We need a portable sequential injection analyzer, a small automatic liquid handler that sips samples and carrier into one line, reverses the flow and pushes them through a short column to an optical reading. The buyer is an integrator who equips plant labs for drinks bottlers, each one fitted to the customer's bench, to check food dyes. The bench bay is 250 mm wide, 300 deep and 300 high, and bottle, tubes and plugs must fit in it. One person carries it: 5 kg at most, and the handle has to take 80 N. We'd build 60 a year at a middling price.

It takes four 1.5 mL vials, with 10 N allowed on their rack, and a 60 mL square carrier bottle. A method draws up to 0.4 mL before it reverses, in steps of 0.2 µL or finer. Lines must change within 2 s. Rinsing needs at least 5 mL/min. The customer's guard column, 10.5 mm across and 50 long with 10-32 ports, runs at a steady 2.5 mL/min for ten minutes without a refill; with 50:50 methanol and water it drops 2 bar per mL/min. Rate the liquid path for 7 bar. A blocked line mustn't burst anything, and leaks mustn't reach the electronics. We need a 10 mm light path in visible light, SMA 905 fibre plugs, and 1/4-28 flat-bottom fittings for 1/16 and 1/8 inch tube. Supply is 24 V, 30 W at most; methods are scripted over USB. Rooms reach 30 °C.

Seals should last 200 litres, and the technician should change them from the front. We're a small instrument shop that works sheet metal and machines small parts. There's no money for moulds, and one fitter builds each unit by hand.

# The design

## What the liquid asks for

The column at 2.5 mL/min needs 2.5 × 2 = 5 bar, inside the 7 bar rating. A ten-minute run uses 25 mL, so the pump must refill while it delivers. It must also run backward to draw samples. Four vials, carrier, column and waste make seven lines that one common line has to reach.

## Pump and valve choices

| Choice | Taken | Alternative, and why it loses |
|---|---|---|
| Pump | Four small pistons in a turning barrel | A 25 mL syringe with 60 mm stroke has 417 mm² of bore: 0.2 µL is 0.5 µm of travel, and 7 bar pushes back with 292 N |
| Pump valving | Barrel sliding on a plate with two arcs | Check valves let liquid through one way only, so the pump couldn't reverse |
| Line selection | One rotary valve, ten positions | Seven solenoid valves need seven drives and a shared gallery that must be rinsed |
| Light cell | Drilled into the valve manifold | A separate cell is one more wetted piece to make and mount, and needs the same fittings |
| Drive | Stepper with 5:1 gearbox | The bare motor gives full steps of 0.5 µL at this pump size, and only 0.36 N m from rest against the valve's 0.28 |
| Axes | Side by side, 84 mm apart | With the pump 84 mm above the valve, the coil over it alone reaches 301 mm |

## Fitting the bay

Both axes lie 163 mm above the bench and run rearward. Valve and pump head stand 48 mm out of the front panel, with motors and boards behind it. The valve's nuts reach down to 117 mm and the rack's top shelf is at 84.5 mm, which leaves room for the vial tubes to bend. The pump's motor ends 150 mm behind the panel face, and that sets the 155 mm case depth.

The holding coil is 35 turns of 0.8 mm bore tube at 4.9 mm radius: 1.08 m, or 0.54 mL. It hangs under the panel's top lip, and the column clips on above.

## Metering without pulses

Four 3.2 mm plungers with 3.1 mm stroke move 4 × 8.04 × 3.1 = 100 µL a turn. With 200 × 5 steps that is 0.1 µL a step, and 60 rpm gives 6 mL/min.

A fixed cam drives the pistons. Each rests for 12° either side of its dead centres while its port crosses a land. It then gains speed as its neighbour loses it, so their sum stays constant.

The barrel must lie flat on the port plate. A ball-ended shaft presses it and a cross pin turns it, so it can tilt. A wave spring (70 N) and the return springs (46 N) load a raised ring of 143 mm²: 116 / 143 = 0.81 MPa. The ring also acts as the relief. It should begin to weep near 14 bar when new and nearer 10 when worn; both are estimates to be tested.

What it lets out falls into a chamber in the head and leaves 15 mm ahead of the panel. There it drips into a milled tray with an optical leak sensor, and the controller stops the pump at the first drops. Beside the sensor the tray holds 2.8 mL, or 28 s of full flow.

## Valve and light cell

The rotor joins the centre hole to one of the holes on a 6 mm radius. Seven disc springs, pressed by 1.75 mm in all, load it with 460 N. Its face of 184 mm² carries 2.5 MPa. Three positions are blind and serve for parking.

Thirteen fittings stand round the 63.5 mm manifold. The tightest pair serves the light cell: parallel and 10 mm apart, with 0.7 mm between their 9.3 mm heads. Ports lie in two planes 3 mm apart so that channels can cross; between the 1.7 mm cell bore and a 1.0 mm channel 1.65 mm of wall remains. The fibre tips stand 10 mm apart in the cell bore, level with its inlet and outlet.

## Torque on both axes

| Axis | Needed | Available |
|---|---|---|
| Valve | 460 N × 0.12 × 5.1 mm = 0.28 N m | 1.2 N m at speed, 0.36 × 5 × 0.9 = 1.6 from rest |
| Pump | about 0.2 N m, of which the face takes 116 N × 0.12 × 6.5 mm = 0.09 | the same |

Each Oldham coupling carries 1.7 N m and lets the shaft follow its seal as it wears. A ball thrust bearing takes the valve's 460 N. The pump's two 696 bearings take the wave spring's 70 N. A slotted disc reports the valve's position. The pump has no encoder; its volume is counted in steps. Seal friction holds both axes at rest.

## Pieces for sixty a year

Sixty units can't pay for moulds, so pieces are cut, bent, turned or milled, and two small plastic ones are printed.

| Pieces | Material | Process, and what it asks |
|---|---|---|
| Front panel | 304, 1.5 mm | Laser and brake; relief cuts at bend ends |
| Sides, top, base, rear | 5052-H32, 1.5 mm | Laser, sides bent, painted; clinch nuts for threads |
| Shelves, posts | 304 | Laser; sawn and drilled; TIG-welded in a jig |
| Handle | 304 rod | Bent and tapped |
| Manifold, pump head, its plug | PPSU | Turned, milled, drilled; channels kept to about 14 diameters |
| Valve rotor, barrel | PTFE with 20 % PEEK | Turned and milled |
| Port plate | 316 | Turned, milled, ground, polished |
| Cam, followers | 420 | Machined and hardened; cam race ball-milled and polished |
| Piston carrier; seal plate | Phosphor bronze; acetal | Turned, drilled, reamed |
| Valve body and both shafts; preload nut | 303; brass C360 | Turned |
| Pump housing, motor bells, position disc, drip tray | 6061-T6 | Turned or milled |
| Pump bracket | 6061-T6 | Sawn from stock angle |
| Return springs; retainer | 304 | Coiled; laser |
| Coil spool | Acetal | Turned |
| Column clip, motor rest | PA12 | Printed |
| Boards | FR4 | Etched and soldered |

Bought: gear motors, couplings, bearings, disc springs, zirconia plungers, lip seals, fittings, column, fibre probes, lamp, spectrometer, leak sensor, pump gasket.

## Wires, tubes and fibres

Nothing electric turns, so no cable crosses a joint. Leads meet the boards in JST XH plugs. The leak sensor's lead hangs 4 mm below its hole in the panel, so that drops fall off it outside; it goes through before its plug is put on. Liquid lines stay outside the case. Two fibres run round its sides to the rear sockets. A soft pad leads each driver chip's heat into the rear panel.

## Building and servicing

Valve drive and pump are built on the bench, then screwed to the front panel, which already carries the pump's gasket. The pump bracket's two screws hold the drip tray as well. The manifold presses the valve's springs first. Only then are the coupling's two 0.3 mm gaps set and locked, so no thrust reaches the gearbox. The panel joins the base, rear and left side. The plugs go in from the open right side before it and the top close. Then the fitter is to lay beads of neutral silicone along the panel's top and side joints, into the relief cuts at the lips' ends, round the valve body and in the leak sensor's lead hole. Screws through the panel get a dab of it. Whoever opens the case cuts the joints' beads and renews them. The pump's rear fitting goes in before the coil.

To change the rotor, three manifold screws come out. To change barrel, lip seals or port plate, the pump head comes forward off two screws and the pistons follow as one cartridge.

## Check against the brief

| Target | Verdict |
|---|---|
| 250 × 300 × 300 mm | Met: about 190 wide with fibres, 245 deep from bottle to fibre plugs, 248.5 high; some 55 mm of depth is left for USB and power plugs |
| 5 kg | Met by estimate, about 3.9 kg; to be weighed |
| Handle 80 N | Rod met: 80 × 96 / 4 = 1,920 N mm on 33.7 mm³ is 57 MPa, where 304 yields near 205; the thin top plate is to be tested |
| Vials, bottle, rack 10 N | Met: 11.1 mm holes take the vials; the 60 mL bottle stands beside the rack; 10 N at the shelf's front edge gives 10 × 31.5 / 9.9 = 32 MPa of the same 205 if one post takes it all |
| Guard column 10.5 × 50 mm, 10-32 | Met: it snaps into a 10.3 mm clip, and its nuts are 10-32 |
| 0.4 mL draw | Volume met, 0.54 mL; how far the sample's front smears toward the pump is to be tested: laminar flow can carry it 2 × 0.4 = 0.8 mL, and then the coil must grow |
| 0.2 µL steps | Met while turning one way, 0.1 µL; the drive's play at each reversal is to be measured, and a lost step goes unseen; an encoder on the pump's shaft would show both |
| Line change 2 s | Met: half a turn at 180°/s takes 1 s plus ramps |
| 5 mL/min; ten steady minutes at 2.5 | 6 mL/min and no refill pause by design; steadiness to be tested |
| 7 bar | To be tested, with methanol, which may stress-crack PPSU |
| Blocked line | To be tested: head and manifold are to be proved at 25 bar. There is no pressure sensor; a drip under the head is the only sign. With methanol in the line that drip can catch fire, so a small tray with a leak sensor hangs under the head and stops the pump at the first drops. How soon it answers to water and to methanol is to be tested before release |
| Leaks | To be tested before release, with methanol. Pump and valve seals drain ahead of the panel. The valve's drops fall on the rack, where methanol calls for a tray and sensor too. Drips from column fittings would run in through the gap round the pump head, 0.5 mm at its sides and 2.5 mm at its corners, and the 0.4 mm gap at the top joint. A silicone gasket closes the first: before the head spreads it, it reaches 0.5 + 0.3 = 0.8 mm past the panel's edge at the sides and 2.5 + 0.3 = 2.8 mm at the corners, and it lets the head slide out. Beads of neutral silicone are to close the joints, the relief cuts at the lips' ends and the valve's opening; they aren't in the model yet |
| 10 mm path, visible light, SMA 905, 1/4-28 | Met: fibre tips 10 mm apart, spectrometer 350 to 1000 nm, SMA 905 sockets, 1/4-28 ports for both tubes |
| 24 V, 30 W | Not shown: 1.2 A × 24 V = 29 W is an estimate; to be measured, and past 30 W the motors' current must be cut |
| USB | Socket fitted; the firmware for scripts isn't shown and must be written |
| 30 °C room | Driver chips near 113 °C against 125 allowed, an estimate to be tested with the panel sealed; if hotter, they need less motor current |
| Seals 200 L | To be tested. By estimate the pump face wears 9.5 × 10⁻⁶ mm³ a turn, so its 71 mm³ of ring last 7.5 million turns, 750 L; lip seals and rotor have no estimate, and need one before release: each lip seal slides 2 million × 6.2 mm = 12.4 km |
| Seals from the front | Met: three front screws free the rotor, two the pump's cartridge, and the cartridge's own screw its barrel and lip seals |
| Middling price | Not costed; parts and shop hours are still to be priced |

One awkward spot remains. The pump's rear nut has only 8 mm above it, under the coil. Remaking that fitting means drawing the head forward. This stays open: coil and case top could rise, as the bay has 300 − 248.5 = 51.5 mm to spare.

design.py (build123d, millimetres) builds the pieces and their assembly, and ends with product, the parts list, where each made piece names the folder of its shop programs. Its other words: bodies: what moves as one, the first standing still; joins: how the copies of a body hold; joints: a tree, each at 0 in the pose drawn; couples: gears, screws, belts and cables; followers: pushed along until they touch; springs: their two ends; cables: drawn only; order: each copy with the way it comes from, and how far; show: about six seconds of the product at work; beside: lies by the product; carries: the load of its use; yearly: how many are made in a year; spec: the ratings, loads, sizes and flows of such a product; drives: what moves each axis; tools: tool points with their payload; unit: two parts of one bought reducer or screw; tolerances: datums, sizes and fits that matter, by piece. Part 1 of 4:

FILE: design.py
"""Portable sequential injection analyzer: a ten-position selector valve with an optical cell in its
manifold, a four-piston metering pump, a holding coil, a guard column and a vial rack, on a sheet-metal case."""

import math

from build123d import *


# ---------------------------------------------------------------- fasteners
CLEAR = {2.5: 2.9, 3: 3.4, 4: 4.5}  # clearance holes
PITCH = {2.5: 0.45, 3: 0.5, 4: 0.7}
RUN_OUT = 3  # pitches of drilled hole beyond a blind thread
CLINCH_HOLE = {3: 4.2, 4: 5.4}
CLINCH_BODY = {3: (6.3, 1.5), 4: (7.9, 2)}
STANDOFF_H = 8
PRESS = 0.02  # a pressed dowel's hole is reamed this much under size
SLIP = 0.03  # a sliding or locating fit, taken off the shaft
PIN_PLAY = 0.05  # round a dowel, in the piece that slides on to it
LEAD_IN = 0.5
EDGE = 0.3

# ---------------------------------------------------------------- case
WIDTH, HEIGHT = 146, 220
DEPTH = 155
FOOT_D, FOOT_H, FOOT_WEB = 12, 4, 1.5
SHEET, BEND_R = 1.5, 1.5
SETBACK = SHEET + BEND_R
RELIEF, RELIEF_PAST = 1.5, 0.75
MID_X, MID_Z = WIDTH / 2, (HEIGHT + FOOT_H) / 2
LIP = 16
LIP_ENDS = (87, 79)  # the left and right lips run down to these heights
TIE_HOLE, TIE_PITCH, TIE_Y = 3.5, 12, -8
TOP_TIE_X = [MID_X + k * TIE_PITCH for k in (-5, -2, -1, 0, 1, 2, 3, 4, 5)]
SIDE_TIE_Z = [96 + k * TIE_PITCH for k in range(9)]
CORNERS = [(MID_X + i * 66, MID_Z + k * 101) for i in (-1, 1) for k in (-1, 1)]
SIDE_L, SIDE_H = DEPTH - 2 * SHEET, HEIGHT - FOOT_H - 2 * SHEET
TAB_L, TAB_H = 20, 14  # the side panels' corner tabs
FLANGE_L, FLANGE_H = 140, 24  # their top and bottom flanges
LID_HOLES = [(MID_X + i * 56, DEPTH / 2 + k * 64.5) for i in (-1, 1) for k in (-1, 1)]
VENT_W, VENT_PITCH = 3, 7
REAR_VENTS, REAR_VENT_AT, REAR_VENT_L = 7, (63, 174), 68
BASE_VENTS, BASE_VENT_Y, BASE_VENT_L = 12, 30, 28
HANDLE_D, HANDLE_SPAN, HANDLE_RISE, HANDLE_R, HANDLE_TAP = 7, 96, 25, 10.5, 7
HANDLE_FEET = [(MID_X, (DEPTH + k * HANDLE_SPAN) / 2) for k in (-1, 1)]

# ---------------------------------------------------------------- rack
RACK_X, RACK_W, RACK_D, SHELF_T, SHELF_R = 53, 105, 41, 2.5, 3
SHELF_TOPS = (39.5, 84.5)
POST = 9.5
POST_L = SHELF_TOPS[1] - SHELF_T - SHELF_TOPS[0]
POST_X = [RACK_X + k * (RACK_W - POST) / 2 for k in (-1, 1)]
POST_HOLES = (4, 34)  # above the post's foot
VIAL_PITCH, VIAL_Y = 24, -31
VIAL_X = [(k - 1.5) * VIAL_PITCH for k in range(4)]
BETWEEN_X = [(k - 1) * VIAL_PITCH for k in range(3)]
UPPER_HOLES = [(x, VIAL_Y, 11.1) for x in VIAL_X] + [(x, -11, 8) for x in VIAL_X] + [(x, -22, 6) for x in BETWEEN_X]  # for 1.5, 0.5 and 0.2 mL vials
LOWER_HOLES = [(x, VIAL_Y, 15.5) for x in VIAL_X] + [(x, -14, 20.5) for x in BETWEEN_X] + [(-44, -18.5, 10), (44, -18.5, 7)]
BOTTLE_AT, BOTTLE_W, BOTTLE_H, NECK_D = (125.5, -37.5), 36, 77, 24
CAP_D, CAP_H, CAP_TOP, CAP_HOLE_X = 28, 11, 1.5, -5

# ---------------------------------------------------------------- the two axes
AXIS_Z, AXIS_SPACING = 163, 84
VALVE_X, PUMP_X = MID_X - AXIS_SPACING / 2, MID_X + AXIS_SPACING / 2

# ---------------------------------------------------------------- liquid ports: 1/4-28 UNF, flat bottom
PORT_D, PORT_PITCH, PORT_CORE, PORT_SPOT, PORT_DEPTH, PORT_THREAD = 6.35, 0.907, 5.5, 6.5, 8, 6.6
THIN, THICK = 1.59, 3.18  # 1/16 and 1/8 inch tube
FERRULE_OUT = 3  # from the port's floor to the nut's tip
NUT_THREAD, NUT_HEAD_D, NUT_HEAD_L = 10.5, 9.3, 9
NUT_END = FERRULE_OUT + NUT_THREAD + NUT_HEAD_L
# Every tube is cut flush with its ferrule and stops on the port's floor. Under a 1/16 inch tube the channel runs on along the port's axis,
# and a slanted one meets it from the stator face. From a vial's tube to the coil's tube that is 17 + 5 + 21 = 43 microlitres, all swept.
CHANNEL, ELBOW_R = 1, 10.3
WIDE_CHANNEL = 1.4  # under the 1/8 inch tubes, which carry no sample
CELL_BORE, CELL_FEED = 1.7, 0.8
BAR = 7  # rated pressure

# ---------------------------------------------------------------- valve manifold (angles as seen from the front)
MANIFOLD_Y, MANIFOLD_D, MANIFOLD_T = -35, 63.5, 13  # its back face
FLAT_ANGLE, FLAT_AT = 135, 28
REAR_PLANE, FRONT_PLANE = 5, 8  # the ports lie in two planes, so that their channels can cross
BOSS_H = 1  # polished stator face, which pilots in the valve body
POSITIONS, RING_R, RING_MOUTH = 10, 6, 1.5  # the holes' mouths are countersunk, lest they shave the rotor
STEP = 360 / POSITIONS
HOME = 45  # the rotor's groove stands on the column port
# name: the port's angle, and the valve position that its channel ends on. Carrier flows through position -2 to the pump.
RING_PORTS = {"waste": (91, 1), "column": (45, 0), "pump": (0, -2), "carrier": (-31, -2),
              "vial 4": (-76, -3), "vial 3": (-103, -4), "vial 2": (-121, -5), "vial 1": (-139, -6)}
COMMON_ANGLE = 22
CELL_OFFSET, CELL_START, CELL_PATH, PROBE_FLOOR = 13, -1, 10, 20.5  # the optical cell lies on a chord along the flat
STATOR_SCREW_R, STATOR_SCREW_ANGLES = 18, (75, 195, 315)
STATOR_PIN, STATOR_PIN_R, STATOR_PIN_OUT = 2.5, 16.5, 2.5  # clocking dowel, on the side of the flat

# ---------------------------------------------------------------- drive, the same on both axes
BELL_W, BELL_L, BELL_WALL, BELL_BORE, BELL_CORNER = 44, 48, 4, 34, 2
SPIGOT_D, SPIGOT_L, SPIGOT_SCREW = 35, 12, 8
BELL_HOLES = [(i * 17.5, k * 17.5) for i in (-1, 1) for k in (-1, 1)]
WINDOW_W, WINDOW_L, WINDOW_R = 12, 30, 2.5
WINDOW_Z = SPIGOT_L + WINDOW_L / 2
# NEMA 17 stepper with a 36 mm planetary gearbox: 22 mm pilot, four M3 on a 28 mm circle, 8 mm shaft with a flat
MOTOR_W, MOTOR_L, MOTOR_CORNER, GEARBOX_D, GEARBOX_L, RATIO = 42.3, 38, 4, 36, 27.5, 5
PILOT_D, PILOT_H, GEARBOX_PCD, OUTPUT_D, OUTPUT_L, OUTPUT_FLAT = 22, 2, 28, 8, 20, 3.5
GEARBOX_ANGLES = (45, 135, 225, 315)
MOTOR_SOCKET_Z, MOTOR_SOCKET_H = 33, 7
# Oldham coupling: it takes 0.2 of offset, where pilots and run-out add up to 0.1, and lets the shaft follow its seal as this wears.
COUPLING_Z, COUPLING_D, COUPLING_L, HUB_L, SLIDER_BORE, TENON_W, TENON_H = 20.5, 20, 22, 7, 10, 5, 3.5
# The slider floats between two end gaps, which are set with the seal loaded, so no thrust reaches the gearbox. A new rotor or barrel changes them by 0.1 in all.
# With the manifold off they open by 2.5 at most, and the tenons stay in their slots.
COUPLING_GAP = 0.3
COUPLING_END = COUPLING_Z + COUPLING_L + 2 * COUPLING_GAP
TAIL_D, TAIL_END, TAIL_FLAT, TAIL_FLAT_L, SET_SCREW_L = 6, 27, 2.5, 6, 6  # the driven shaft's end, measured from the bell's face
DISC_D, DISC_T, DISC_HUB_D, DISC_SLOT_R, DISC_SLOT_W, DISC_HOME_W = 32, 1, 20, 11.5, 1.5, 3
DISC_SCREW_Z, DISC_SCREW_L, DISC_SEAT_D, DISC_SEAT = 16, 6, 3.05, 1.2  # the disc's screw stands in a hole in the valve shaft
FORK_Z = 19

# ---------------------------------------------------------------- valve, from the manifold rearward
VALVE_D, VALVE_BEARING_D, THRUST_BORE, VALVE_MOUTH = 41, 19, 24.3, 28.5
ROTOR_BORE = VALVE_BEARING_D + SLIP  # the bearing's outer ring slides in it
VALVE_BELL_Y = SHEET
SEAL_GRADE = "PTFE filled with 20 per cent PEEK"  # rotor and barrel: it wears about 2e-6 mm3/N m, and doesn't score a soft face
ROTOR_Y, ROTOR_D, ROTOR_T, CUP_D, CUP_DEPTH = MANIFOLD_Y + BOSS_H, 15.9, 6, 16, 3  # the shaft's cup centres the rotor, and keeps it from spreading
GROOVE_W, GROOVE_DEPTH = 1, 0.7
ROTOR_PIN, ROTOR_PIN_R, ROTOR_PIN_ANGLES, ROTOR_PIN_OUT = 3, 4.8, (0, 180, 270), 3  # three pins, unevenly spaced: the rotor goes on one way only
PRY_Z, PRY_W, PRY_D, NOTCH_SPAN, NOTCH_W, NOTCH_DEPTH = 1.4, 1, 14.5, 28, 4, 2  # a groove round the rotor and two notches in the body, to lever it out
VALVE_SHAFT_Y, VALVE_HEAD_D, VALVE_HEAD_L, VALVE_COLLAR_D, VALVE_JOURNAL = ROTOR_Y + ROTOR_T, 18.5, 5, 12, 10
BEARING_W = 5  # 6800 in the valve, 696 in the pump
VALVE_BEARING_Y = VALVE_SHAFT_Y + VALVE_HEAD_L + 0.5
# Seven springs, each 1.35 free, are pressed by 1.75 in all: 460 N and 2.5 MPa on the rotor, which takes 0.3 N m to turn.
# With all tolerances at one end they are pressed by 0.8 to 2.7, which gives 1.3 to 3.5 MPa.
DISC_SPRINGS, DISC_SPRING_EACH = 7, 1.1
DISC_SPRING_Y, DISC_SPRING_L = VALVE_BEARING_Y + BEARING_W, DISC_SPRINGS * DISC_SPRING_EACH
THRUST_Y, THRUST_D, THRUST_L = DISC_SPRING_Y + DISC_SPRING_L, 24, 9
PRELOAD_Y, PRELOAD_D, PRELOAD_PITCH, PRELOAD_L, PRELOAD_BORE = THRUST_Y + THRUST_L, 28, 1, 7.5, 11
PRELOAD_NOSE_D, PRELOAD_NOSE_L = 26.6, 2
SPANNER_R, SPANNER_D, SPANNER_DEPTH = 9, 3, 3.5
SPINDLE_FLOAT = 2.5  # with the manifold off, the position disc's hub stops the spindle on the nut after so much
VALVE_WEEP_Y, WEEP_D = ROTOR_Y + ROTOR_T / 2, 2

# ---------------------------------------------------------------- pump
HEAD_Y, HEAD_W, HEAD_ROUND, HEAD_L = 2, 40, 48, 50  # its back face lies just behind the panel
HEAD_SCREW_X, HEAD_SINK_D, HEAD_SINK = 14.5, 8.5, 13
SMALL_WASHERS, SMALL_WASHER_T = {2.5: (2.7, 5), 3: (3.2, 6), 4: (4.3, 8)}, 0.5  # ISO 7092, under the heads that bear on plastic
PUMP_PORT_Y = {"front": -41, "rear": -12}
FEED_BENDS = {"rear": [(13, 80, 30), (13, -30, 135)], "pump": [(10, 165, 75)]}
SIGHT_D, SIGHT_L = 12, 5  # the round centre shuts the mouth of the drilled gallery
SIGHT_RING, SIGHT_RING_SEAT = (2, 1.5), 1.15  # its O-ring, squeezed 23%; 7 bar push on it with 14 N
SIGHT_PRESS = 0.08  # the plug is so much over size, and is pressed down to its seat's floor
SIGHT_PIN, SIGHT_PIN_L = 2, 16  # a dowel from below holds it there, in a hole that is reamed through head and plug together
GALLERY_D = 1.5
PUMP_GAP, PUMP_CUT_R = 0.5, 6
BRACKET_SCREWS = [(PUMP_X + k * 9, 129.5) for k in (-1, 1)]
BRACKET_W, BRACKET_LEG, BRACKET_T = 30, 25, 5
FOOT_SCREW_X, FOOT_SCREW_Y = 10, 20
# The drip tray hangs on the bracket's screws, under the head's outlet. Beside its sensor it holds 2.8 mL, or 28 s at 6 mL/min.
TRAY_Z, TRAY_W, TRAY_D, TRAY_H, TRAY_BRIM, TRAY_WALL, TRAY_R = 116, 27, 26, 17.5, 9, 2, 3
LEAK_SENSOR, LEAK_SENSOR_X, LEAK_HOLE_AT, LEAK_HOLE = (8, 15, 6), 7, (111, 109), 4.5  # the sensor stands 3 beside the falling drops
PUMP_SEAL_W, PUMP_SEAL_T, PUMP_SEAL_R = 50, 2, 5  # gasket on the panel's front, round the pump head
REST_W, REST_L, REST_PLAY, REST_SCREW_PITCH, REST_PILOT, REST_NOTCH = 52, 10, 0.4, 44, 2.3, (17, 6)  # frame round the motor's end
HEAD_PIN, HEAD_PINS, HEAD_PIN_OUT = 2.5, [(-15, 15), (15, 15)], 4
BARREL_ROOM, ROOM_DEPTH, FACE_DEPTH = 22.6, 8.5, 8
# What the face lets out falls off the barrel's nose or slinger in a drain chamber that is too wide to wick. A gutter falls forward from there
# to an outlet with a drip lip, 15 ahead of the panel. At 6 mL/min the liquid stands 2.5 above the lip; the housing's lowest opening is 6.7 above it.
CHAMBER, GUTTER_D, GUTTER_FALL = (34, 28), 5, (12.5, 14.5)  # the gutter's ends lie so far under the axis
OUTLET_Y, OUTLET_D, DRIP_LIP, DRIP_GROOVE_W, DRIP_GROOVE_DEPTH = -15, 6, 1, 3, 1.5
NOSE_D, SLINGER_D, SLINGER_Z = 20, 23.6, (4, 5.5)
JOINT_RING, JOINT_RING_W, JOINT_RING_SEAT = (35, 1), 1.5, 0.75  # O-ring between head and housing, squeezed 25%
CAM_DRAIN_D, CAM_DRAIN_DEPTH, CAM_DRAIN_L = 8, 2, 23  # a flute in the housing's bore leads a worn plunger seal's drops forward to the gutter
PLATE_D, PLATE_SEAT_D, PLATE_T, PLATE_RING, PLATE_RING_SEAT = 18.9, 19, 3, (2, 1), 0.75  # port plate, with an O-ring behind each of its two holes
PLATE_PIN, PLATE_PIN_L, PLATE_PIN_OUT = 2.5, 6, 1.5
ARC_W, ARC_DEPTH, ARC_LAND = 1.5, 0.8, 22  # the arcs end this many degrees short of the dead centres, which leaves 1.1 of land each side of a port
# The barrel seals on a raised ring of 143 mm2. The springs' 70 + 46 N give it 0.81 MPa, and wear it away in about 7.5 million turns (750 litres).
# With its centre vented, 7 bar lift it with 21 N and tip it with 95 N mm. Its edge unloads at 14 bar; worn out, with 0.3 lost in the stack and a spring 10% weak, at 10.5.
# It is also the relief: on a blocked line it weeps from that pressure, and stands wide open by 25 bar at the latest.
FACE_LAND, FACE_RELIEF, RELIEF_BAR = 1, 0.5, 25  # the ring reaches so far past the arcs
BARREL_VENT_D, BARREL_VENT_Z = 1.5, 2.75  # a cross hole between the cylinders vents the ring's centre to the drain chamber
# four plungers x 8.04 mm2 x 3.1 mm = 100 microlitres a turn, 0.1 microlitre a full step
PISTON_R, PLUNGER_D, PLUNGER_L, STROKE = 6.5, 3.2, 25, 3.1
PISTON_ANGLES = (45, 135, 225, 315)
BARREL_Y, BARREL_D, BARREL_L = HEAD_Y - FACE_DEPTH, 22, 9
CYLINDER_D, CYLINDER_L, BARREL_PORT, SEAL_D, SEAL_L, SEAL_LEAD_ANGLE = 3.4, 7, 1.2, 6, 2, 30
BARREL_SINK_D, BARREL_SINK, BARREL_PIN, BARREL_PINS, BARREL_PIN_OUT = 6.5, 5, 2.5, [(-8, 0), (8, 0)], 6
SEAL_PLATE_Y, SEAL_PLATE_T = BARREL_Y + BARREL_L, 3
CARRIER_Y, CARRIER_L, SPRING_ROOM = SEAL_PLATE_Y + SEAL_PLATE_T, 17, 6.4
GUIDE_D, GUIDE_L, FOLLOWER_L, FOLLOWER_SOCKET, CROWN_R, COLLAR_D, COLLAR_L = 5, 4, 10, 7.5, 7, 6, 1
FOLLOWER_R = (GUIDE_D - 0.04) / 2
SPRING_D, SPRING_WIRE, SPRING_COILS, SPRING_FREE, SPRING_MID = 6, 0.7, 7, 15.2, 9.5
# The shaft's ball end presses and centres the carrier, and a pin through it drives it, so that the barrel is free to lie flat on the port plate.
BALL_Y, BALL_SEAT_D, BALL_SEAT_ANGLE, NECK, NECK_Z = CARRIER_Y + CARRIER_L - 2, 5, 140, 7.5, 3
BALL_R = (BALL_SEAT_D - SLIP) / 2
CROSS_PIN, CROSS_PIN_L, DRIVE_SLOT_DEPTH = 2, 8, 3.5
DRIVE_SLOT_W = CROSS_PIN + PIN_PLAY
CAM_Y, CAM_D, CAM_BORE, CAM_H, CAM_DWELL, RACE_R = CARRIER_Y + 24, BARREL_ROOM - SLIP, 9, 6.3, 12, 8  # from its back face
CAM_TOP = CAM_Y - (CARRIER_Y + SPRING_MID - STROKE / 2 + FOLLOWER_L)
CAM_PIN, CAM_PIN_R, CAM_PIN_ANGLE, CAM_PIN_L, CAM_SLOT_W, CAM_SLOT_DEPTH, CAM_SCREW_Y = 2, 9.4, 45, 22, 2.2, 4, CAM_Y - 3
WEB_BORE, WEB_L, BEARING_FLOAT = 13, 1.5, 0.7  # the web behind the cam, which keeps the shaft in when the head is off
PUMP_BEARING_Y, PUMP_BEARING_D, WAVE_L = CAM_Y + WEB_L + BEARING_FLOAT, 15, 6.4
PUMP_BEARING_BORE = PUMP_BEARING_D + SLIP  # the outer rings slide in it
RETAINER_Y, RETAINER_D, RETAINER_BORE, RETAINER_SCREW_R = PUMP_BEARING_Y + 2 * BEARING_W + WAVE_L, 33, 10, 12
PUMP_BELL_Y = RETAINER_Y - SPIGOT_L

# ---------------------------------------------------------------- column, coil and clips
COLUMN_AT, COLUMN_D, COLUMN_CAP_D, COLUMN_L, COLUMN_CAP_L = (24, TIE_Y, 229.5), 10.5, 12, 50, 11
PEEK_D, PEEK_PITCH, PEEK_DEPTH, PEEK_NECK, PEEK_HEAD = (4.83, 0.794, 6, 3.5, (8.5, 8.5))  # 10-32 UNF coned port
CLIP_X, CLIP_L, CLIP_WALL, CLIP_GAP, CLIP_BASE, CLIP_SCREW_X = 25.5, 24, 1.5, 9.6, 2.5, 6.5
CLIP_BORE, CLIP_LIP, CLIP_FLARE = 10.3, (2.5, 6.5), 1  # the column spreads the jaws by 0.2; their lips flare between these heights above its axis
COIL_X, COIL_Y, COIL_Z, COIL_TURNS, COIL_PITCH, COIL_BORE = 81.5, -9, 211.5, 35, 1.65, 0.8  # 1.1 m, 0.55 mL
SPOOL_X, SPOOL_D, SPOOL_END_D = 75.5, 8.2, 10
SPOOL_L = WIDTH - SHEET - SPOOL_X
COIL_R = (SPOOL_D + THIN) / 2
COIL_TIES, TIE_W, TIE_T = (MID_X + 2 * TIE_PITCH, MID_X + 4 * TIE_PITCH), 2.4, 0.9
LINE_CLIP_Z, LINE_CLIP_L, LINE_CLIP_W, LINE_CLIP_H = 200, 25, 13, 5.5
FIBRE_CLIP_H, FIBRE_CLIP_SIDE, FIBRE_CLIP_REAR = 6, (0, 115, 108), (130, DEPTH, 100)

# ---------------------------------------------------------------- optics and electrics
SMA_D, SMA_PITCH, SMA_L, SMA_HOLE, SMA_PLUG_L, SMA_BOOT_R = 6.35, 0.706, 9.5, 7, 6, 15  # SMA 905, 1/4-36 UNS
LAMP_AT, LAMP_W, LAMP_L, LAMP_SCREW_X = (28, 62), 30, 45, 10
SPECTRO_X, SPECTRO_SIZE, SPECTRO_SMA_Z, SPECTRO_USB_Z = 103, (34, 89, 63), 25, 52
SPECTRO_HOLES = [(SPECTRO_X, DEPTH - SHEET - y) for y in (12, 77)]
JACK_AT, JACK_HOLE, FUSE_AT, FUSE_HOLE = (68, 50), 8.2, (68, 74), 12.2
SWITCH_AT, SWITCH_HOLE = (MID_X, 112), (19.2, 12.9)
USB_SIZE, USB_HOLE, USB_LEG, USB_LEG_D = (12.2, 16.6, 11), (13, 12), (6.02, -2.05), 2.3  # USB type B
PCB_T, PCB_HOLE, PCB_R = 1.6, 3.2, 2
CONTROLLER_AT, CONTROLLER_SIZE = (55, 102.5), (56, 100)
CONTROLLER_HOLES = [(i * 23, k * 45) for i in (-1, 1) for k in (-1, 1)]
CONTROLLER_USB_Y = DEPTH - CONTROLLER_AT[1] - USB_SIZE[1] / 2
DRIVER_Z, DRIVER_SIZE = 112, (50, 46)
DRIVER_HOLES = [(i * 21, k * 19) for i in (-1, 1) for k in (-1, 1)]
GAP_PAD_W, GAP_PAD_FREE = 20, 8  # under each driver chip, it leads the chip's heat into the rear panel
SENSOR_SIZE, SENSOR_HOLES = (35, WINDOW_L), [(-13, 0), (13, 0)]
FORK_Y, FORK_SIZE, FORK_GAP = FORK_Z - WINDOW_Z, (6, 13, 11), (5, 8)
# JST XH headers on each board. Reference: poles, x, y, turn
CONTROLLER_SOCKETS = {"J1": (4, 0, -45, 0), "J2": (6, -23, -4, 90), "J3": (6, 23, -4, 270), "J4": (3, -23, -20, 90), "J5": (2, -23, -32, 90), "J6": (3, 23, -20, 270), "J7": (3, 23, -32, 270)}
DRIVER_SOCKETS = {"J1": (6, 0, -18, 0), "J2": (4, 0, 18, 180)}
SENSOR_SOCKETS = {"J1": (3, 0, 8, 0)}
XH_PITCH, XH_H, XH_DEPTH, XH_PLUG_H, XH_GRIP = 2.5, 7, 5.2, 8, 0.04

UP = (Align.CENTER, Align.CENTER, Align.MIN)
DOWN = (Align.CENTER, Align.CENTER, Align.MAX)


# ================================================================ helpers
def polar(r, angle, z=0):
    return Vector(r * math.cos(math.radians(angle)), r * math.sin(math.radians(angle)), z)


def facing(point, way, across=None):
    """A place at point whose z runs along way."""
    return Plane(point, x_dir=across, z_dir=way).location


def forward(x, y, z=AXIS_Z):
    """z toward the operator, y up."""
    return facing((x, y, z), (0, -1, 0), (1, 0, 0))


def rearward(x, y, z=AXIS_Z):
    """z into the case, y up."""
    return facing((x, y, z), (0, 1, 0), (-1, 0, 0))


def chamfered(profile):
    """The corners of a profile; a third number chamfers that corner."""
    points = []
    for before, (r, z, *size), after in zip(profile[-1:] + profile, profile, profile[1:] + profile[:1]):
        corner = Vector(r, z)
        ends = [corner + (Vector(*p[:2]) - corner).normalized() * size[0] for p in (before, after)] if size else [corner]
        points += [(p.X, p.Y) for p in ends]
    return points


def half_section(profile):
    """The sketch that a turned piece is revolved from: (radius, z) all round."""
    with BuildSketch(Plane.XZ) as sketch:
        with BuildLine():
            Polyline(chamfered(profile), close=True)
        make_face()
    return sketch.sketch


def ring(inside, outside, length, edge=None):
    size = (edge,) if edge else ()
    return [(inside / 2, 0), (outside / 2, 0, *size), (outside / 2, length, *size), (inside / 2, length)]


def drill(place, d, depth):
    """A flat-ended hole into the face at place, whose z points out of the metal."""
    with Locations(place):
        Cylinder(d / 2, depth, align=DOWN, mode=Mode.SUBTRACT)


def tap(place, size, depth):
    """A blind thread, drawn at its major diameter, with the drilled hole beyond it."""
    drill(place, size - PITCH[size], depth + RUN_OUT * PITCH[size])
    drill(place, size, depth)


def port(floor):
    """A 1/4-28 port above its floor."""
    with Locations(floor):
        Cylinder(PORT_CORE / 2, PORT_DEPTH, align=UP, mode=Mode.SUBTRACT)
        with Locations((0, 0, PORT_DEPTH - PORT_THREAD)):
            Cylinder(PORT_D / 2, PORT_THREAD + 1, align=UP, mode=Mode.SUBTRACT)
        with Locations((0, 0, PORT_DEPTH + 0.01)):  # spot face, where the port meets the rim at a slant
            Cylinder(PORT_SPOT / 2, 3, align=UP, mode=Mode.SUBTRACT)


def channel(start, end, d):
    """A drilled channel with its point."""
    drill(facing(start, start - end), d, (end - start).length)
    with Locations(facing(end, end - start)):
        Cone(d / 2, 0, 0.3 * d, align=UP, mode=Mode.SUBTRACT)


def flange_section(start, end, height):
    """Section of a flange bent up from the web's edge start to end; the web lies to the left of that edge."""
    along = (Vector(*end) - Vector(*start)).normalized()
    with BuildSketch(Plane(end, x_dir=(along.Y, -along.X, 0), z_dir=-along)) as sketch:
        with Locations((0, SETBACK)):
            Circle(SETBACK)
            Circle(BEND_R, mode=Mode.SUBTRACT)
        Rectangle(SETBACK, SETBACK, align=Align.MIN, mode=Mode.INTERSECT)
        with Locations((BEND_R, SETBACK)):
            Rectangle(SHEET, height - SETBACK, align=Align.MIN)
    return sketch.sketch


def pump_outline():
    with BuildSketch() as sketch:
        Rectangle(HEAD_W, HEAD_W)
        Circle(HEAD_ROUND / 2, mode=Mode.INTERSECT)
    return sketch.sketch


def plug_outline(poles, place, tight=0):
    """A JST XH plug with its key rib."""
    with BuildSketch(Plane(place)) as sketch:
        Rectangle((poles - 1) * XH_PITCH + 3.2, 4.1 + tight)
        with Locations((0, 2.2)):
            Rectangle(1.2, 0.6)
    return sketch.sketch


# ================================================================ case
# Bent panels: the web lies on z = 0 and the flanges rise from it. Each flange: start, end, height.
LIP_LEFT, LIP_RIGHT, LIP_TOP = SETBACK, WIDTH - SETBACK, HEIGHT - SETBACK
PANEL_LIPS = [((LIP_RIGHT - RELIEF_PAST, LIP_TOP), (LIP_LEFT + RELIEF_PAST, LIP_TOP), LIP + SHEET),
              ((LIP_LEFT, LIP_TOP - RELIEF_PAST), (LIP_LEFT, LIP_ENDS[0]), LIP + SHEET),
              ((LIP_RIGHT, LIP_ENDS[1]), (LIP_RIGHT, LIP_TOP - RELIEF_PAST), LIP + SHEET)]
CLIP_HOLES_X = [CLIP_X + k * CLIP_SCREW_X for k in (-1, 1)]
RACK_HOLES = [(x, SHELF_TOPS[0] + z) for x in POST_X for z in POST_HOLES]


def panel_web():
    """The front panel's face, without the two upper corner holes, which are drilled after bending."""
    notch = SETBACK + RELIEF_PAST
    with BuildSketch() as sketch:
        with Locations((0, FOOT_H)):
            Rectangle(WIDTH, LIP_TOP - FOOT_H, align=Align.MIN)
        for x, end in zip((0, WIDTH), LIP_ENDS):
            with Locations((x, end)):
                Rectangle(2 * SETBACK, HEIGHT, align=(Align.CENTER, Align.MIN), mode=Mode.SUBTRACT)
                Rectangle(2 * notch, RELIEF, align=(Align.CENTER, Align.MAX), mode=Mode.SUBTRACT)
            with Locations((x, HEIGHT)):
                Rectangle(2 * notch, 2 * notch, mode=Mode.SUBTRACT)
        with Locations((PUMP_X, AXIS_Z)):
            RectangleRounded(HEAD_W + 2 * PUMP_GAP, HEAD_W + 2 * PUMP_GAP, PUMP_CUT_R, mode=Mode.SUBTRACT)
        with Locations((VALVE_X, AXIS_Z)):
            Circle((VALVE_D + PUMP_GAP) / 2, mode=Mode.SUBTRACT)
            with Locations(BELL_HOLES):
                Circle(CLEAR[3] / 2, mode=Mode.SUBTRACT)
        with Locations(BRACKET_SCREWS + RACK_HOLES):
            Circle(CLEAR[3] / 2, mode=Mode.SUBTRACT)
        with Locations(LEAK_HOLE_AT):
            Circle(LEAK_HOLE / 2, mode=Mode.SUBTRACT)
        with Locations([p for p in CORNERS if p[1] < MID_Z]):
            Circle(CLEAR[4] / 2, mode=Mode.SUBTRACT)
    return sketch.sketch


def make_front_panel():
    row = SHEET - TIE_Y
    with BuildPart() as part:
        extrude(panel_web(), SHEET)
        for start, end, height in PANEL_LIPS:
            extrude(flange_section(start, end, height), math.dist(start, end))
        for x, y in CORNERS:
            if y > MID_Z:
                drill(Pos(x, y, SHEET), CLEAR[4], SHEET)
        for x in TOP_TIE_X:
            drill(facing((x, HEIGHT, row), (0, 1, 0)), TIE_HOLE, SHEET)
        for x in CLIP_HOLES_X:  # for clinch nuts
            drill(facing((x, HEIGHT, row), (0, 1, 0)), CLINCH_HOLE[3], SHEET)
        for y in SIDE_TIE_Z:
            drill(facing((0, y, row), (-1, 0, 0)), TIE_HOLE, SHEET)
            drill(facing((WIDTH, y, row), (1, 0, 0)), TIE_HOLE, SHEET)
        drill(facing((WIDTH, COIL_Z, SHEET - COIL_Y), (1, 0, 0)), CLEAR[3], SHEET)
    return part.part


TAB_X, FLANGE_Y = SIDE_L / 2 - SETBACK, SIDE_H / 2 - SETBACK
SIDE_FLANGES = ([((k * TAB_X, k * y), (k * TAB_X, k * (y + TAB_L)), TAB_H) for k in (1, -1) for y in (-SIDE_H / 2, SIDE_H / 2 - TAB_L)]
                + [((k * FLANGE_L / 2, k * FLANGE_Y), (-k * FLANGE_L / 2, k * FLANGE_Y), FLANGE_H) for k in (1, -1)])
# Seats of the clinch nuts, on the inner faces of tabs and flanges
TAB_NUTS = [facing((k * (SIDE_L / 2 - SHEET), z - MID_Z, x), (-k, 0, 0)) for k in (-1, 1) for x, z in CORNERS[:2]]
FLANGE_NUTS = [facing((y - DEPTH / 2, k * (SIDE_H / 2 - SHEET), x), (0, -k, 0)) for k in (-1, 1) for x, y in LID_HOLES[:2]]


def side_web():
    notch = SETBACK + RELIEF_PAST
    with BuildSketch() as sketch:
        Rectangle(SIDE_L, SIDE_H)
        with GridLocations(SIDE_L, SIDE_H - TAB_L, 2, 2):
            Rectangle(2 * SETBACK, TAB_L, mode=Mode.SUBTRACT)
        with GridLocations(SIDE_L, SIDE_H - 2 * TAB_L - RELIEF, 2, 2):
            Rectangle(2 * notch, RELIEF, mode=Mode.SUBTRACT)
        with GridLocations(0, SIDE_H, 1, 2):
            Rectangle(FLANGE_L, 2 * SETBACK, mode=Mode.SUBTRACT)
        with GridLocations(FLANGE_L + RELIEF, SIDE_H, 2, 2):
            Rectangle(RELIEF, 2 * notch, mode=Mode.SUBTRACT)
    return sketch.sketch


def make_side_panel():
    with BuildPart() as part:
        extrude(side_web(), SHEET)
        for start, end, height in SIDE_FLANGES:
            extrude(flange_section(start, end, height), math.dist(start, end))
        for seat in TAB_NUTS:
            drill(seat, CLINCH_HOLE[4], SHEET)
        for seat in FLANGE_NUTS:
            drill(seat, CLINCH_HOLE[3], SHEET)
    return part.part


def make_top_plate():
    with BuildPart() as part:
        with BuildSketch():
            with Locations((0, SHEET)):
                Rectangle(WIDTH, DEPTH - SHEET, align=Align.MIN)
            with Locations(LID_HOLES):
                Circle(CLEAR[3] / 2, mode=Mode.SUBTRACT)
            with Locations(HANDLE_FEET):
                Circle(CLEAR[4] / 2, mode=Mode.SUBTRACT)
        extrude(amount=SHEET)
    return part.part


CONTROLLER_POSTS = [(CONTROLLER_AT[0] + x, CONTROLLER_AT[1] + y) for x, y in CONTROLLER_HOLES]
DRIVER_POSTS = [(axis + x, DRIVER_Z + z) for axis in (VALVE_X, PUMP_X) for x, z in DRIVER_HOLES]
LAMP_HOLES = [(LAMP_AT[0] + k * LAMP_SCREW_X, LAMP_AT[1]) for k in (-1, 1)]
REST_HOLES = [(PUMP_X + i * REST_SCREW_PITCH / 2, AXIS_Z + k * REST_SCREW_PITCH / 2) for i in (-1, 1) for k in (-1, 1)]
CONTROLLER_Z = FOOT_H + STANDOFF_H


def make_base_plate():
    with BuildPart() as part:
        with BuildSketch():
            with Locations((0, SHEET)):
                Rectangle(WIDTH, DEPTH - SHEET, align=Align.MIN)
            with Locations(LID_HOLES + SPECTRO_HOLES):
                Circle(CLEAR[3] / 2, mode=Mode.SUBTRACT)
            with Locations(CONTROLLER_POSTS):
                Circle(CLINCH_HOLE[3] / 2, mode=Mode.SUBTRACT)
            with Locations((MID_X, BASE_VENT_Y)):
                with GridLocations(VENT_PITCH, 0, BASE_VENTS, 1):
                    SlotOverall(BASE_VENT_L, VENT_W, rotation=90, mode=Mode.SUBTRACT)
        extrude(amount=SHEET)
    return part.part


def make_rear_panel():
    with BuildPart() as part:
        with BuildSketch():
            with Locations((MID_X, MID_Z)):
                Rectangle(WIDTH, SIDE_H)
            for points, d in ((CORNERS, CLEAR[4]), (LAMP_HOLES + REST_HOLES, CLEAR[3]), (DRIVER_POSTS, CLINCH_HOLE[3]), ([JACK_AT], JACK_HOLE),
                              ([FUSE_AT], FUSE_HOLE), ([LAMP_AT, (SPECTRO_X, SPECTRO_SMA_Z)], SMA_HOLE)):
                with Locations(points):
                    Circle(d / 2, mode=Mode.SUBTRACT)
            with Locations(SWITCH_AT):
                Rectangle(*SWITCH_HOLE, mode=Mode.SUBTRACT)
            with Locations((CONTROLLER_AT[0], CONTROLLER_Z + PCB_T + USB_SIZE[2] / 2), (SPECTRO_X, SPECTRO_USB_Z)):
                RectangleRounded(*USB_HOLE, 1, mode=Mode.SUBTRACT)
            with Locations(REAR_VENT_AT):
                with GridLocations(VENT_PITCH, 0, REAR_VENTS, 1):
                    SlotOverall(REAR_VENT_L, VENT_W, rotation=90, mode=Mode.SUBTRACT)
        extrude(amount=SHEET)
    return part.part


def make_handle():
    half = HANDLE_SPAN / 2
    with BuildPart() as part:
        with BuildLine(Plane.YZ):
            FilletPolyline((-half, 0), (-half, HANDLE_RISE), (half, HANDLE_RISE), (half, 0), radius=HANDLE_R)
        with BuildSketch():
            with Locations((0, -half)):
                Circle(HANDLE_D / 2)
        sweep()
        for y in (-half, half):
            tap(facing((0, y, 0), (0, 0, -1)), 4, HANDLE_TAP)
    return part.part


# ================================================================ rack
def shelf(holes):
    with BuildPart() as part:
        with BuildSketch() as sketch:
            Rectangle(RACK_W, RACK_D, align=(Align.CENTER, Align.MAX))
            fillet(sketch.vertices().group_by(Axis.Y)[0], SHELF_R)
            for x, y, d in holes:
                with Locations((x, y)):
                    Circle(d / 2, mode=Mode.SUBTRACT)
        extrude(amount=SHELF_T)
    return part.part


def make_upper_shelf():
    return shelf(UPPER_HOLES)


def make_lower_shelf():
    return shelf(LOWER_HOLES)


def make_rack_post():
    with BuildPart() as part:
        Box(POST, POST, POST_L, align=UP)
        for z in POST_HOLES:  # M3 through
            drill(facing((0, POST / 2, z), (0, 1, 0)), 3, POST)
    return part.part


# ================================================================ valve
def port_floors():
    """The floor of each port in the manifold, with z along the port, outward."""
    floor = MANIFOLD_D / 2 - PORT_DEPTH
    chord = lambda along, out=CELL_OFFSET: polar(out, FLAT_ANGLE, FRONT_PLANE) + polar(along, FLAT_ANGLE - 90)
    floors = {name: (polar(floor, angle, REAR_PLANE), angle) for name, (angle, _) in RING_PORTS.items()}
    floors["common"] = (polar(floor, COMMON_ANGLE, FRONT_PLANE), COMMON_ANGLE)
    floors["cell in"] = (chord(CELL_START, FLAT_AT - PORT_DEPTH), FLAT_ANGLE)
    floors["cell out"] = (chord(CELL_START + CELL_PATH, FLAT_AT - PORT_DEPTH), FLAT_ANGLE)
    floors["detector"] = (chord(PROBE_FLOOR), FLAT_ANGLE - 90)
    floors["lamp"] = (chord(-PROBE_FLOOR), FLAT_ANGLE + 90)
    return {name: Plane(point, x_dir=polar(1, angle + 90), z_dir=polar(1, angle)) for name, (point, angle) in floors.items()}


FLOORS = port_floors()
RING_HOLES = {position: polar(RING_R, HOME + position * STEP, -BOSS_H) for _, position in RING_PORTS.values()}


def bore_to(start, aim, d, past):
    """A channel drilled from start, through aim and a little past it: start, end, diameter."""
    way = (aim - start).normalized()
    return start - way * 0.3, aim + way * past, d


# Where each channel turns toward the rotor
CARRIER_PORTS, ELBOW_PAST = ["pump", "carrier"], 0.2
ELBOWS = {name: RING_HOLES[position] + Vector(0, 0, BOSS_H + REAR_PLANE) if name in CARRIER_PORTS else polar(ELBOW_R, angle, REAR_PLANE) for name, (angle, position) in RING_PORTS.items()}
ELBOWS["common"] = polar(ELBOW_R, COMMON_ANGLE, FRONT_PLANE)
# From each hole of the stator face to its elbow; the two carrier ports share one
RISERS = [(RING_HOLES[position], ELBOWS[name]) for name, (_, position) in RING_PORTS.items() if name != "pump"] + [(Vector(0, 0, -BOSS_H), ELBOWS["common"])]
MANIFOLD_CHANNELS = ([bore_to(FLOORS[name].origin, elbow, WIDE_CHANNEL if name in CARRIER_PORTS else CHANNEL, ELBOW_PAST) for name, elbow in ELBOWS.items()]
                     + [(hole, elbow + (elbow - hole).normalized() * ELBOW_PAST, CHANNEL) for hole, elbow in RISERS]
                     + [bore_to(FLOORS[name].origin, polar(CELL_OFFSET, FLAT_ANGLE, FRONT_PLANE), CELL_BORE, 1) for name in ("detector", "lamp")]
                     + [bore_to(FLOORS[name].origin, FLOORS[name].origin - polar(FLAT_AT - PORT_DEPTH - CELL_OFFSET, FLAT_ANGLE), CELL_FEED, 0) for name in ("cell in", "cell out")])
MANIFOLD_PROFILE = [(0, -BOSS_H), (VALVE_BEARING_D / 2, -BOSS_H, EDGE), (VALVE_BEARING_D / 2, 0), (MANIFOLD_D / 2, 0, EDGE), (MANIFOLD_D / 2, MANIFOLD_T, EDGE), (0, MANIFOLD_T)]


def make_manifold():
    with BuildPart() as part:
        revolve(half_section(MANIFOLD_PROFILE), Axis.Z)
        split(bisect_by=Plane(polar(FLAT_AT, FLAT_ANGLE), z_dir=polar(1, FLAT_ANGLE)), keep=Keep.BOTTOM)
        for floor in FLOORS.values():
            port(floor)
        for start, end, d in MANIFOLD_CHANNELS:
            channel(start, end, d)
        with Locations([hole for hole, _ in RISERS]):
            Cone(RING_MOUTH / 2, 0, RING_MOUTH / 2, align=UP, mode=Mode.SUBTRACT)
        for angle in STATOR_SCREW_ANGLES:
            drill(Pos(polar(STATOR_SCREW_R, angle, MANIFOLD_T)), CLEAR[2.5], MANIFOLD_T)
        drill(facing(polar(STATOR_PIN_R, FLAT_ANGLE), (0, 0, -1)), STATOR_PIN + PIN_PLAY, STATOR_PIN_OUT + LEAD_IN)
    return part.part


# The pieces behind the manifold have z = 0 at their front face, and are seen from the rear.
VALVE_SHOULDER = VALVE_BELL_Y - MANIFOLD_Y
VALVE_L = VALVE_SHOULDER + SPIGOT_L
VALVE_STEP = DISC_SPRING_Y - 0.5 - MANIFOLD_Y
VALVE_NUT_SEAT, PRELOAD_CORE = PRELOAD_Y - MANIFOLD_Y, PRELOAD_D - PRELOAD_PITCH
VALVE_THREAD = (VALVE_NUT_SEAT + 1.5 * PRELOAD_PITCH, VALVE_NUT_SEAT + PRELOAD_L + 0.3)
STATOR_TAP, STATOR_PIN_L = 8.5, 8
VALVE_BODY_OUTSIDE = [(VALVE_D / 2, 0, LEAD_IN), (VALVE_D / 2, VALVE_SHOULDER, EDGE), ((SPIGOT_D - SLIP) / 2, VALVE_SHOULDER), ((SPIGOT_D - SLIP) / 2, VALVE_L, LEAD_IN)]
VALVE_BODY_INSIDE = [(VALVE_MOUTH / 2, VALVE_L, LEAD_IN), (VALVE_MOUTH / 2, VALVE_THREAD[1]), (PRELOAD_D / 2, VALVE_THREAD[1]), (PRELOAD_D / 2, VALVE_THREAD[0]),
                     (PRELOAD_CORE / 2, VALVE_THREAD[0]), (PRELOAD_CORE / 2, VALVE_NUT_SEAT), (THRUST_BORE / 2, VALVE_NUT_SEAT, 0.2), (THRUST_BORE / 2, VALVE_STEP),
                     (ROTOR_BORE / 2, VALVE_STEP, LEAD_IN), (ROTOR_BORE / 2, 0, EDGE)]


def make_valve_body():
    with BuildPart() as part:
        revolve(half_section(VALVE_BODY_OUTSIDE + VALVE_BODY_INSIDE), Axis.Z)
        for angle in STATOR_SCREW_ANGLES:
            tap(facing(polar(STATOR_SCREW_R, 180 - angle), (0, 0, -1)), 2.5, STATOR_TAP)
        drill(facing(polar(STATOR_PIN_R, 180 - FLAT_ANGLE), (0, 0, -1)), STATOR_PIN - PRESS, STATOR_PIN_L - STATOR_PIN_OUT)
        for k in (-1, 1):  # M3 through the spigot
            drill(facing((0, k * SPIGOT_D / 2, VALVE_SHOULDER + SPIGOT_SCREW), (0, k, 0)), 3, 6)
        with BuildSketch():
            SlotOverall(NOTCH_SPAN, NOTCH_W)
        extrude(amount=NOTCH_DEPTH, mode=Mode.SUBTRACT)
        drill(facing((0, -VALVE_D / 2, VALVE_WEEP_Y - MANIFOLD_Y), (0, -1, 0)), WEEP_D, 12)  # a worn rotor drips out here, ahead of the bearings
    return part.part


ROTOR_PROFILE = [(0, 0), (ROTOR_D / 2, 0, EDGE), (ROTOR_D / 2, PRY_Z), (PRY_D / 2, PRY_Z), (PRY_D / 2, PRY_Z + PRY_W), (ROTOR_D / 2, PRY_Z + PRY_W), (ROTOR_D / 2, ROTOR_T, EDGE), (0, ROTOR_T)]
ROTOR_PINS, GROOVE_END = [polar(ROTOR_PIN_R, angle) for angle in ROTOR_PIN_ANGLES], polar(RING_R, 180 - HOME)


def make_valve_rotor():
    with BuildPart() as part:
        revolve(half_section(ROTOR_PROFILE), Axis.Z)
        with BuildSketch():
            SlotCenterPoint(GROOVE_END / 2, GROOVE_END, GROOVE_W)
        extrude(amount=GROOVE_DEPTH, dir=(0, 0, 1), mode=Mode.SUBTRACT)
        for pin in ROTOR_PINS:
            drill(Pos(pin.X, pin.Y, ROTOR_T), ROTOR_PIN + PIN_PLAY, ROTOR_PIN_OUT + EDGE)
    return part.part


def tail(start, length):
    """The end of a driven shaft, which takes its coupling."""
    return [((TAIL_D - SLIP) / 2, start), ((TAIL_D - SLIP) / 2, length, LEAD_IN), (0, length)]


def tail_flat(length):
    with Locations((0, TAIL_FLAT, length)):
        Box(TAIL_D, 1, TAIL_FLAT_L, align=(Align.CENTER, Align.MIN, Align.MAX), mode=Mode.SUBTRACT)


VALVE_SHAFT_L, VALVE_SEAT_Z = VALVE_BELL_Y + TAIL_END - VALVE_SHAFT_Y, VALVE_BELL_Y + DISC_SCREW_Z - VALVE_SHAFT_Y
# The ball bearing has a k5 seat. Behind it the thrust race slides, so that the nut's whole load goes through the disc springs.
VALVE_JOURNAL_Z = (VALVE_BEARING_Y - VALVE_SHAFT_Y, DISC_SPRING_Y - VALVE_SHAFT_Y, VALVE_BELL_Y + COUPLING_Z - VALVE_SHAFT_Y)
VALVE_SHAFT_PROFILE = [(0, 0), (CUP_D / 2, 0), (CUP_D / 2, -CUP_DEPTH, EDGE), (VALVE_HEAD_D / 2, -CUP_DEPTH, EDGE), (VALVE_HEAD_D / 2, VALVE_HEAD_L, EDGE),
                       (VALVE_COLLAR_D / 2, VALVE_HEAD_L), (VALVE_COLLAR_D / 2, VALVE_JOURNAL_Z[0]),
                       (VALVE_JOURNAL / 2, VALVE_JOURNAL_Z[0]), (VALVE_JOURNAL / 2, VALVE_JOURNAL_Z[1]), ((VALVE_JOURNAL - SLIP) / 2, VALVE_JOURNAL_Z[1] + LEAD_IN),
                       ((VALVE_JOURNAL - SLIP) / 2, VALVE_JOURNAL_Z[2], LEAD_IN), *tail(VALVE_JOURNAL_Z[2], VALVE_SHAFT_L)]
ROTOR_PIN_L = 6


def make_valve_shaft():  # z = 0 is the floor of its cup
    with BuildPart() as part:
        revolve(half_section(VALVE_SHAFT_PROFILE), Axis.Z)
        for pin in ROTOR_PINS:
            drill(facing(pin, (0, 0, -1)), ROTOR_PIN - PRESS, ROTOR_PIN_L - ROTOR_PIN_OUT)
        drill(facing((0, VALVE_JOURNAL / 2, VALVE_SEAT_Z), (0, 1, 0)), DISC_SEAT_D, DISC_SEAT)
        tail_flat(VALVE_SHAFT_L)
    return part.part


PRELOAD_CHAMFER = (PRELOAD_D - PRELOAD_NOSE_D) / 2
PRELOAD_PROFILE = [(PRELOAD_BORE / 2, 0, EDGE), (PRELOAD_NOSE_D / 2, 0, 0.2), (PRELOAD_NOSE_D / 2, PRELOAD_NOSE_L), (PRELOAD_D / 2, PRELOAD_NOSE_L + PRELOAD_CHAMFER),
                   (PRELOAD_D / 2, PRELOAD_L, PRELOAD_CHAMFER), (PRELOAD_BORE / 2, PRELOAD_L, EDGE)]


def make_preload_nut():  # M28 x 1, tightened on the body's shoulder with a pin spanner
    with BuildPart() as part:
        revolve(half_section(PRELOAD_PROFILE), Axis.Z)
        for k in (-1, 1):
            drill(Pos(k * SPANNER_R, 0, PRELOAD_L), SPANNER_D, SPANNER_DEPTH)
    return part.part


# ================================================================ drive
BELL_TAP = 6

def make_motor_bell():
    with BuildPart() as part:
        Box(BELL_W, BELL_W, BELL_L, align=UP)
        fillet(part.edges().filter_by(Axis.Z), BELL_CORNER)
        revolve(half_section([(0, 0), (SPIGOT_D / 2 + LEAD_IN, 0), (SPIGOT_D / 2, LEAD_IN), (SPIGOT_D / 2, SPIGOT_L + 0.5), (BELL_BORE / 2, SPIGOT_L + 0.5),
                              (BELL_BORE / 2, BELL_L - BELL_WALL), (PILOT_D / 2, BELL_L - BELL_WALL), (PILOT_D / 2, BELL_L - LEAD_IN), (PILOT_D / 2 + LEAD_IN, BELL_L), (0, BELL_L)]),
                Axis.Z, mode=Mode.SUBTRACT)
        for angle in GEARBOX_ANGLES:
            drill(Pos(polar(GEARBOX_PCD / 2, angle, BELL_L)), CLEAR[3], BELL_WALL)
        for x, y in BELL_HOLES:
            tap(facing((x, y, 0), (0, 0, -1)), 3, BELL_TAP)
        for k in (-1, 1):
            drill(facing((0, k * BELL_W / 2, SPIGOT_SCREW), (0, k, 0)), CLEAR[3], 6)
        top = Plane((0, BELL_W / 2, WINDOW_Z), x_dir=(-1, 0, 0), z_dir=(0, 1, 0))
        with BuildSketch(top):  # for the light barrier, and for the coupling's set screws
            RectangleRounded(WINDOW_W, WINDOW_L, WINDOW_R)
        extrude(amount=-7, mode=Mode.SUBTRACT)
        for x, y in SENSOR_HOLES:
            tap(top.location * Pos(x, y), 3, BELL_TAP)
    return part.part


DISC_Y = PRELOAD_Y + PRELOAD_L + SPINDLE_FLOAT
DISC_L, DISC_TAP_Z = VALVE_BELL_Y + COUPLING_Z - DISC_Y, VALVE_BELL_Y + DISC_SCREW_Z - DISC_Y
DISC_PROFILE = [(VALVE_JOURNAL / 2, 0, LEAD_IN), (DISC_HUB_D / 2, 0, EDGE), (DISC_HUB_D / 2, DISC_L - DISC_T), (DISC_D / 2, DISC_L - DISC_T), (DISC_D / 2, DISC_L), (VALVE_JOURNAL / 2, DISC_L)]
DISC_SLOTS = [(90 + k * STEP, DISC_SLOT_W if k else DISC_HOME_W) for k in range(POSITIONS)]


def make_position_disc():  # a slot for each position, and a wide one for home; it fits the valve shaft one way only
    with BuildPart() as part:
        revolve(half_section(DISC_PROFILE), Axis.Z)
        with BuildSketch(Plane.XY.offset(DISC_L)):
            for angle, wide in DISC_SLOTS:
                with PolarLocations(DISC_D / 2, 1, start_angle=angle):
                    SlotOverall(DISC_D - 2 * DISC_SLOT_R, wide)
        extrude(amount=-DISC_T, mode=Mode.SUBTRACT)
        drill(facing((0, DISC_HUB_D / 2, DISC_TAP_Z), (0, 1, 0)), 3, DISC_HUB_D / 2)  # M3 through
    return part.part


# ================================================================ pump
# The head has z = 0 at its back face and is seen from the front. The rear port meets the upper arc, and the front port the lower one, through a gallery that rises toward it.
HEAD_FLOORS = {name: Plane((0, HEAD_W / 2 - PORT_DEPTH, HEAD_Y - y), x_dir=(1, 0, 0), z_dir=(0, 1, 0)) for name, y in PUMP_PORT_Y.items()}
PLATE_SEAT, SIGHT_PIN_Z = FACE_DEPTH + PLATE_T, HEAD_L - SIGHT_L / 2
GALLERY = (Vector(0, -PISTON_R, PLATE_SEAT), Vector(0, 0, HEAD_L - SIGHT_L))
HEAD_CHANNELS = [*(bore_to(end, (GALLERY[0] + GALLERY[1]) / 2, GALLERY_D, 0.7) for end in GALLERY),
                 bore_to(HEAD_FLOORS["front"].origin, Vector(0, 0, HEAD_FLOORS["front"].origin.Z), CHANNEL, 0),
                 bore_to(HEAD_FLOORS["rear"].origin, Vector(0, PISTON_R, HEAD_FLOORS["rear"].origin.Z), WIDE_CHANNEL, 0.7),
                 bore_to(Vector(0, PISTON_R, PLATE_SEAT), Vector(0, PISTON_R, HEAD_FLOORS["rear"].origin.Z), BARREL_PORT, 0)]
OUTLET, OUTLET_DEPTH, DRIP_R = Vector(0, -HEAD_W / 2, HEAD_Y - OUTLET_Y), HEAD_W / 2 - GUTTER_FALL[1], OUTLET_D / 2 + DRIP_LIP
GUTTER = bore_to(Vector(0, -GUTTER_FALL[0], 0), Vector(0, -GUTTER_FALL[1], OUTLET.Z), GUTTER_D, 0.7)
PLATE_POCKET = [(0, ROOM_DEPTH), (PLATE_SEAT_D / 2 + EDGE, ROOM_DEPTH), (PLATE_SEAT_D / 2, ROOM_DEPTH + EDGE), (PLATE_SEAT_D / 2, PLATE_SEAT), (0, PLATE_SEAT)]


def make_pump_head():
    with BuildPart() as part:
        extrude(pump_outline(), HEAD_L)
        with BuildSketch():
            SlotOverall(*CHAMBER)
        extrude(amount=ROOM_DEPTH, dir=(0, 0, 1), mode=Mode.SUBTRACT)
        revolve(half_section(PLATE_POCKET), Axis.Z, mode=Mode.SUBTRACT)
        channel(*GUTTER)
        drill(facing(OUTLET, (0, -1, 0)), OUTLET_D, OUTLET_DEPTH)
        with BuildSketch(Plane(OUTLET, z_dir=(0, 1, 0))):
            Circle(DRIP_R + DRIP_GROOVE_W)
            Circle(DRIP_R, mode=Mode.SUBTRACT)
        extrude(amount=DRIP_GROOVE_DEPTH, mode=Mode.SUBTRACT)
        with Locations((0, 0, HEAD_L)):
            Hole(SIGHT_D / 2, SIGHT_L)
            Cone(SIGHT_D / 2, SIGHT_D / 2 + EDGE, EDGE, align=DOWN, mode=Mode.SUBTRACT)
            with GridLocations(2 * HEAD_SCREW_X, 0, 2, 1):
                CounterBoreHole(CLEAR[4] / 2, HEAD_SINK_D / 2, HEAD_SINK)
        for floor in HEAD_FLOORS.values():
            port(floor)
        for start, end, d in HEAD_CHANNELS:
            channel(start, end, d)
        for x, y in HEAD_PINS:
            drill(facing((x, y, 0), (0, 0, -1)), HEAD_PIN + PIN_PLAY, HEAD_PIN_OUT + LEAD_IN)
        drill(facing((PISTON_R, 0, PLATE_SEAT), (0, 0, -1)), PLATE_PIN - PRESS, PLATE_PIN_L - PLATE_PIN_OUT)
        drill(facing((0, -HEAD_W / 2, SIGHT_PIN_Z), (0, -1, 0)), SIGHT_PIN - PRESS, SIGHT_PIN_L)
    return part.part


SIGHT_R = (SIGHT_D + SIGHT_PRESS) / 2
SIGHT_PROFILE = [(0, 0), (SIGHT_R, 0, EDGE), (SIGHT_R, SIGHT_L), (0, SIGHT_L)]
SIGHT_HOLE_AT, SIGHT_HOLE_DEPTH = (0, -SIGHT_R, SIGHT_L / 2), SIGHT_PIN_L + SIGHT_R - HEAD_W / 2
SIGHT_RING_D, PLATE_RING_D = (bore + 2 * cord for bore, cord in (SIGHT_RING, PLATE_RING))


def make_sight_plug():
    with BuildPart() as part:
        revolve(half_section(SIGHT_PROFILE), Axis.Z)
        drill(facing((0, 0, 0), (0, 0, -1)), SIGHT_RING_D, SIGHT_RING_SEAT)
        drill(facing(SIGHT_HOLE_AT, (0, -1, 0)), SIGHT_PIN - PRESS, SIGHT_HOLE_DEPTH)
    return part.part


PLATE_PROFILE, PLATE_HOLES = ring(0, PLATE_D, PLATE_T, EDGE), [(0, k * PISTON_R) for k in (-1, 1)]
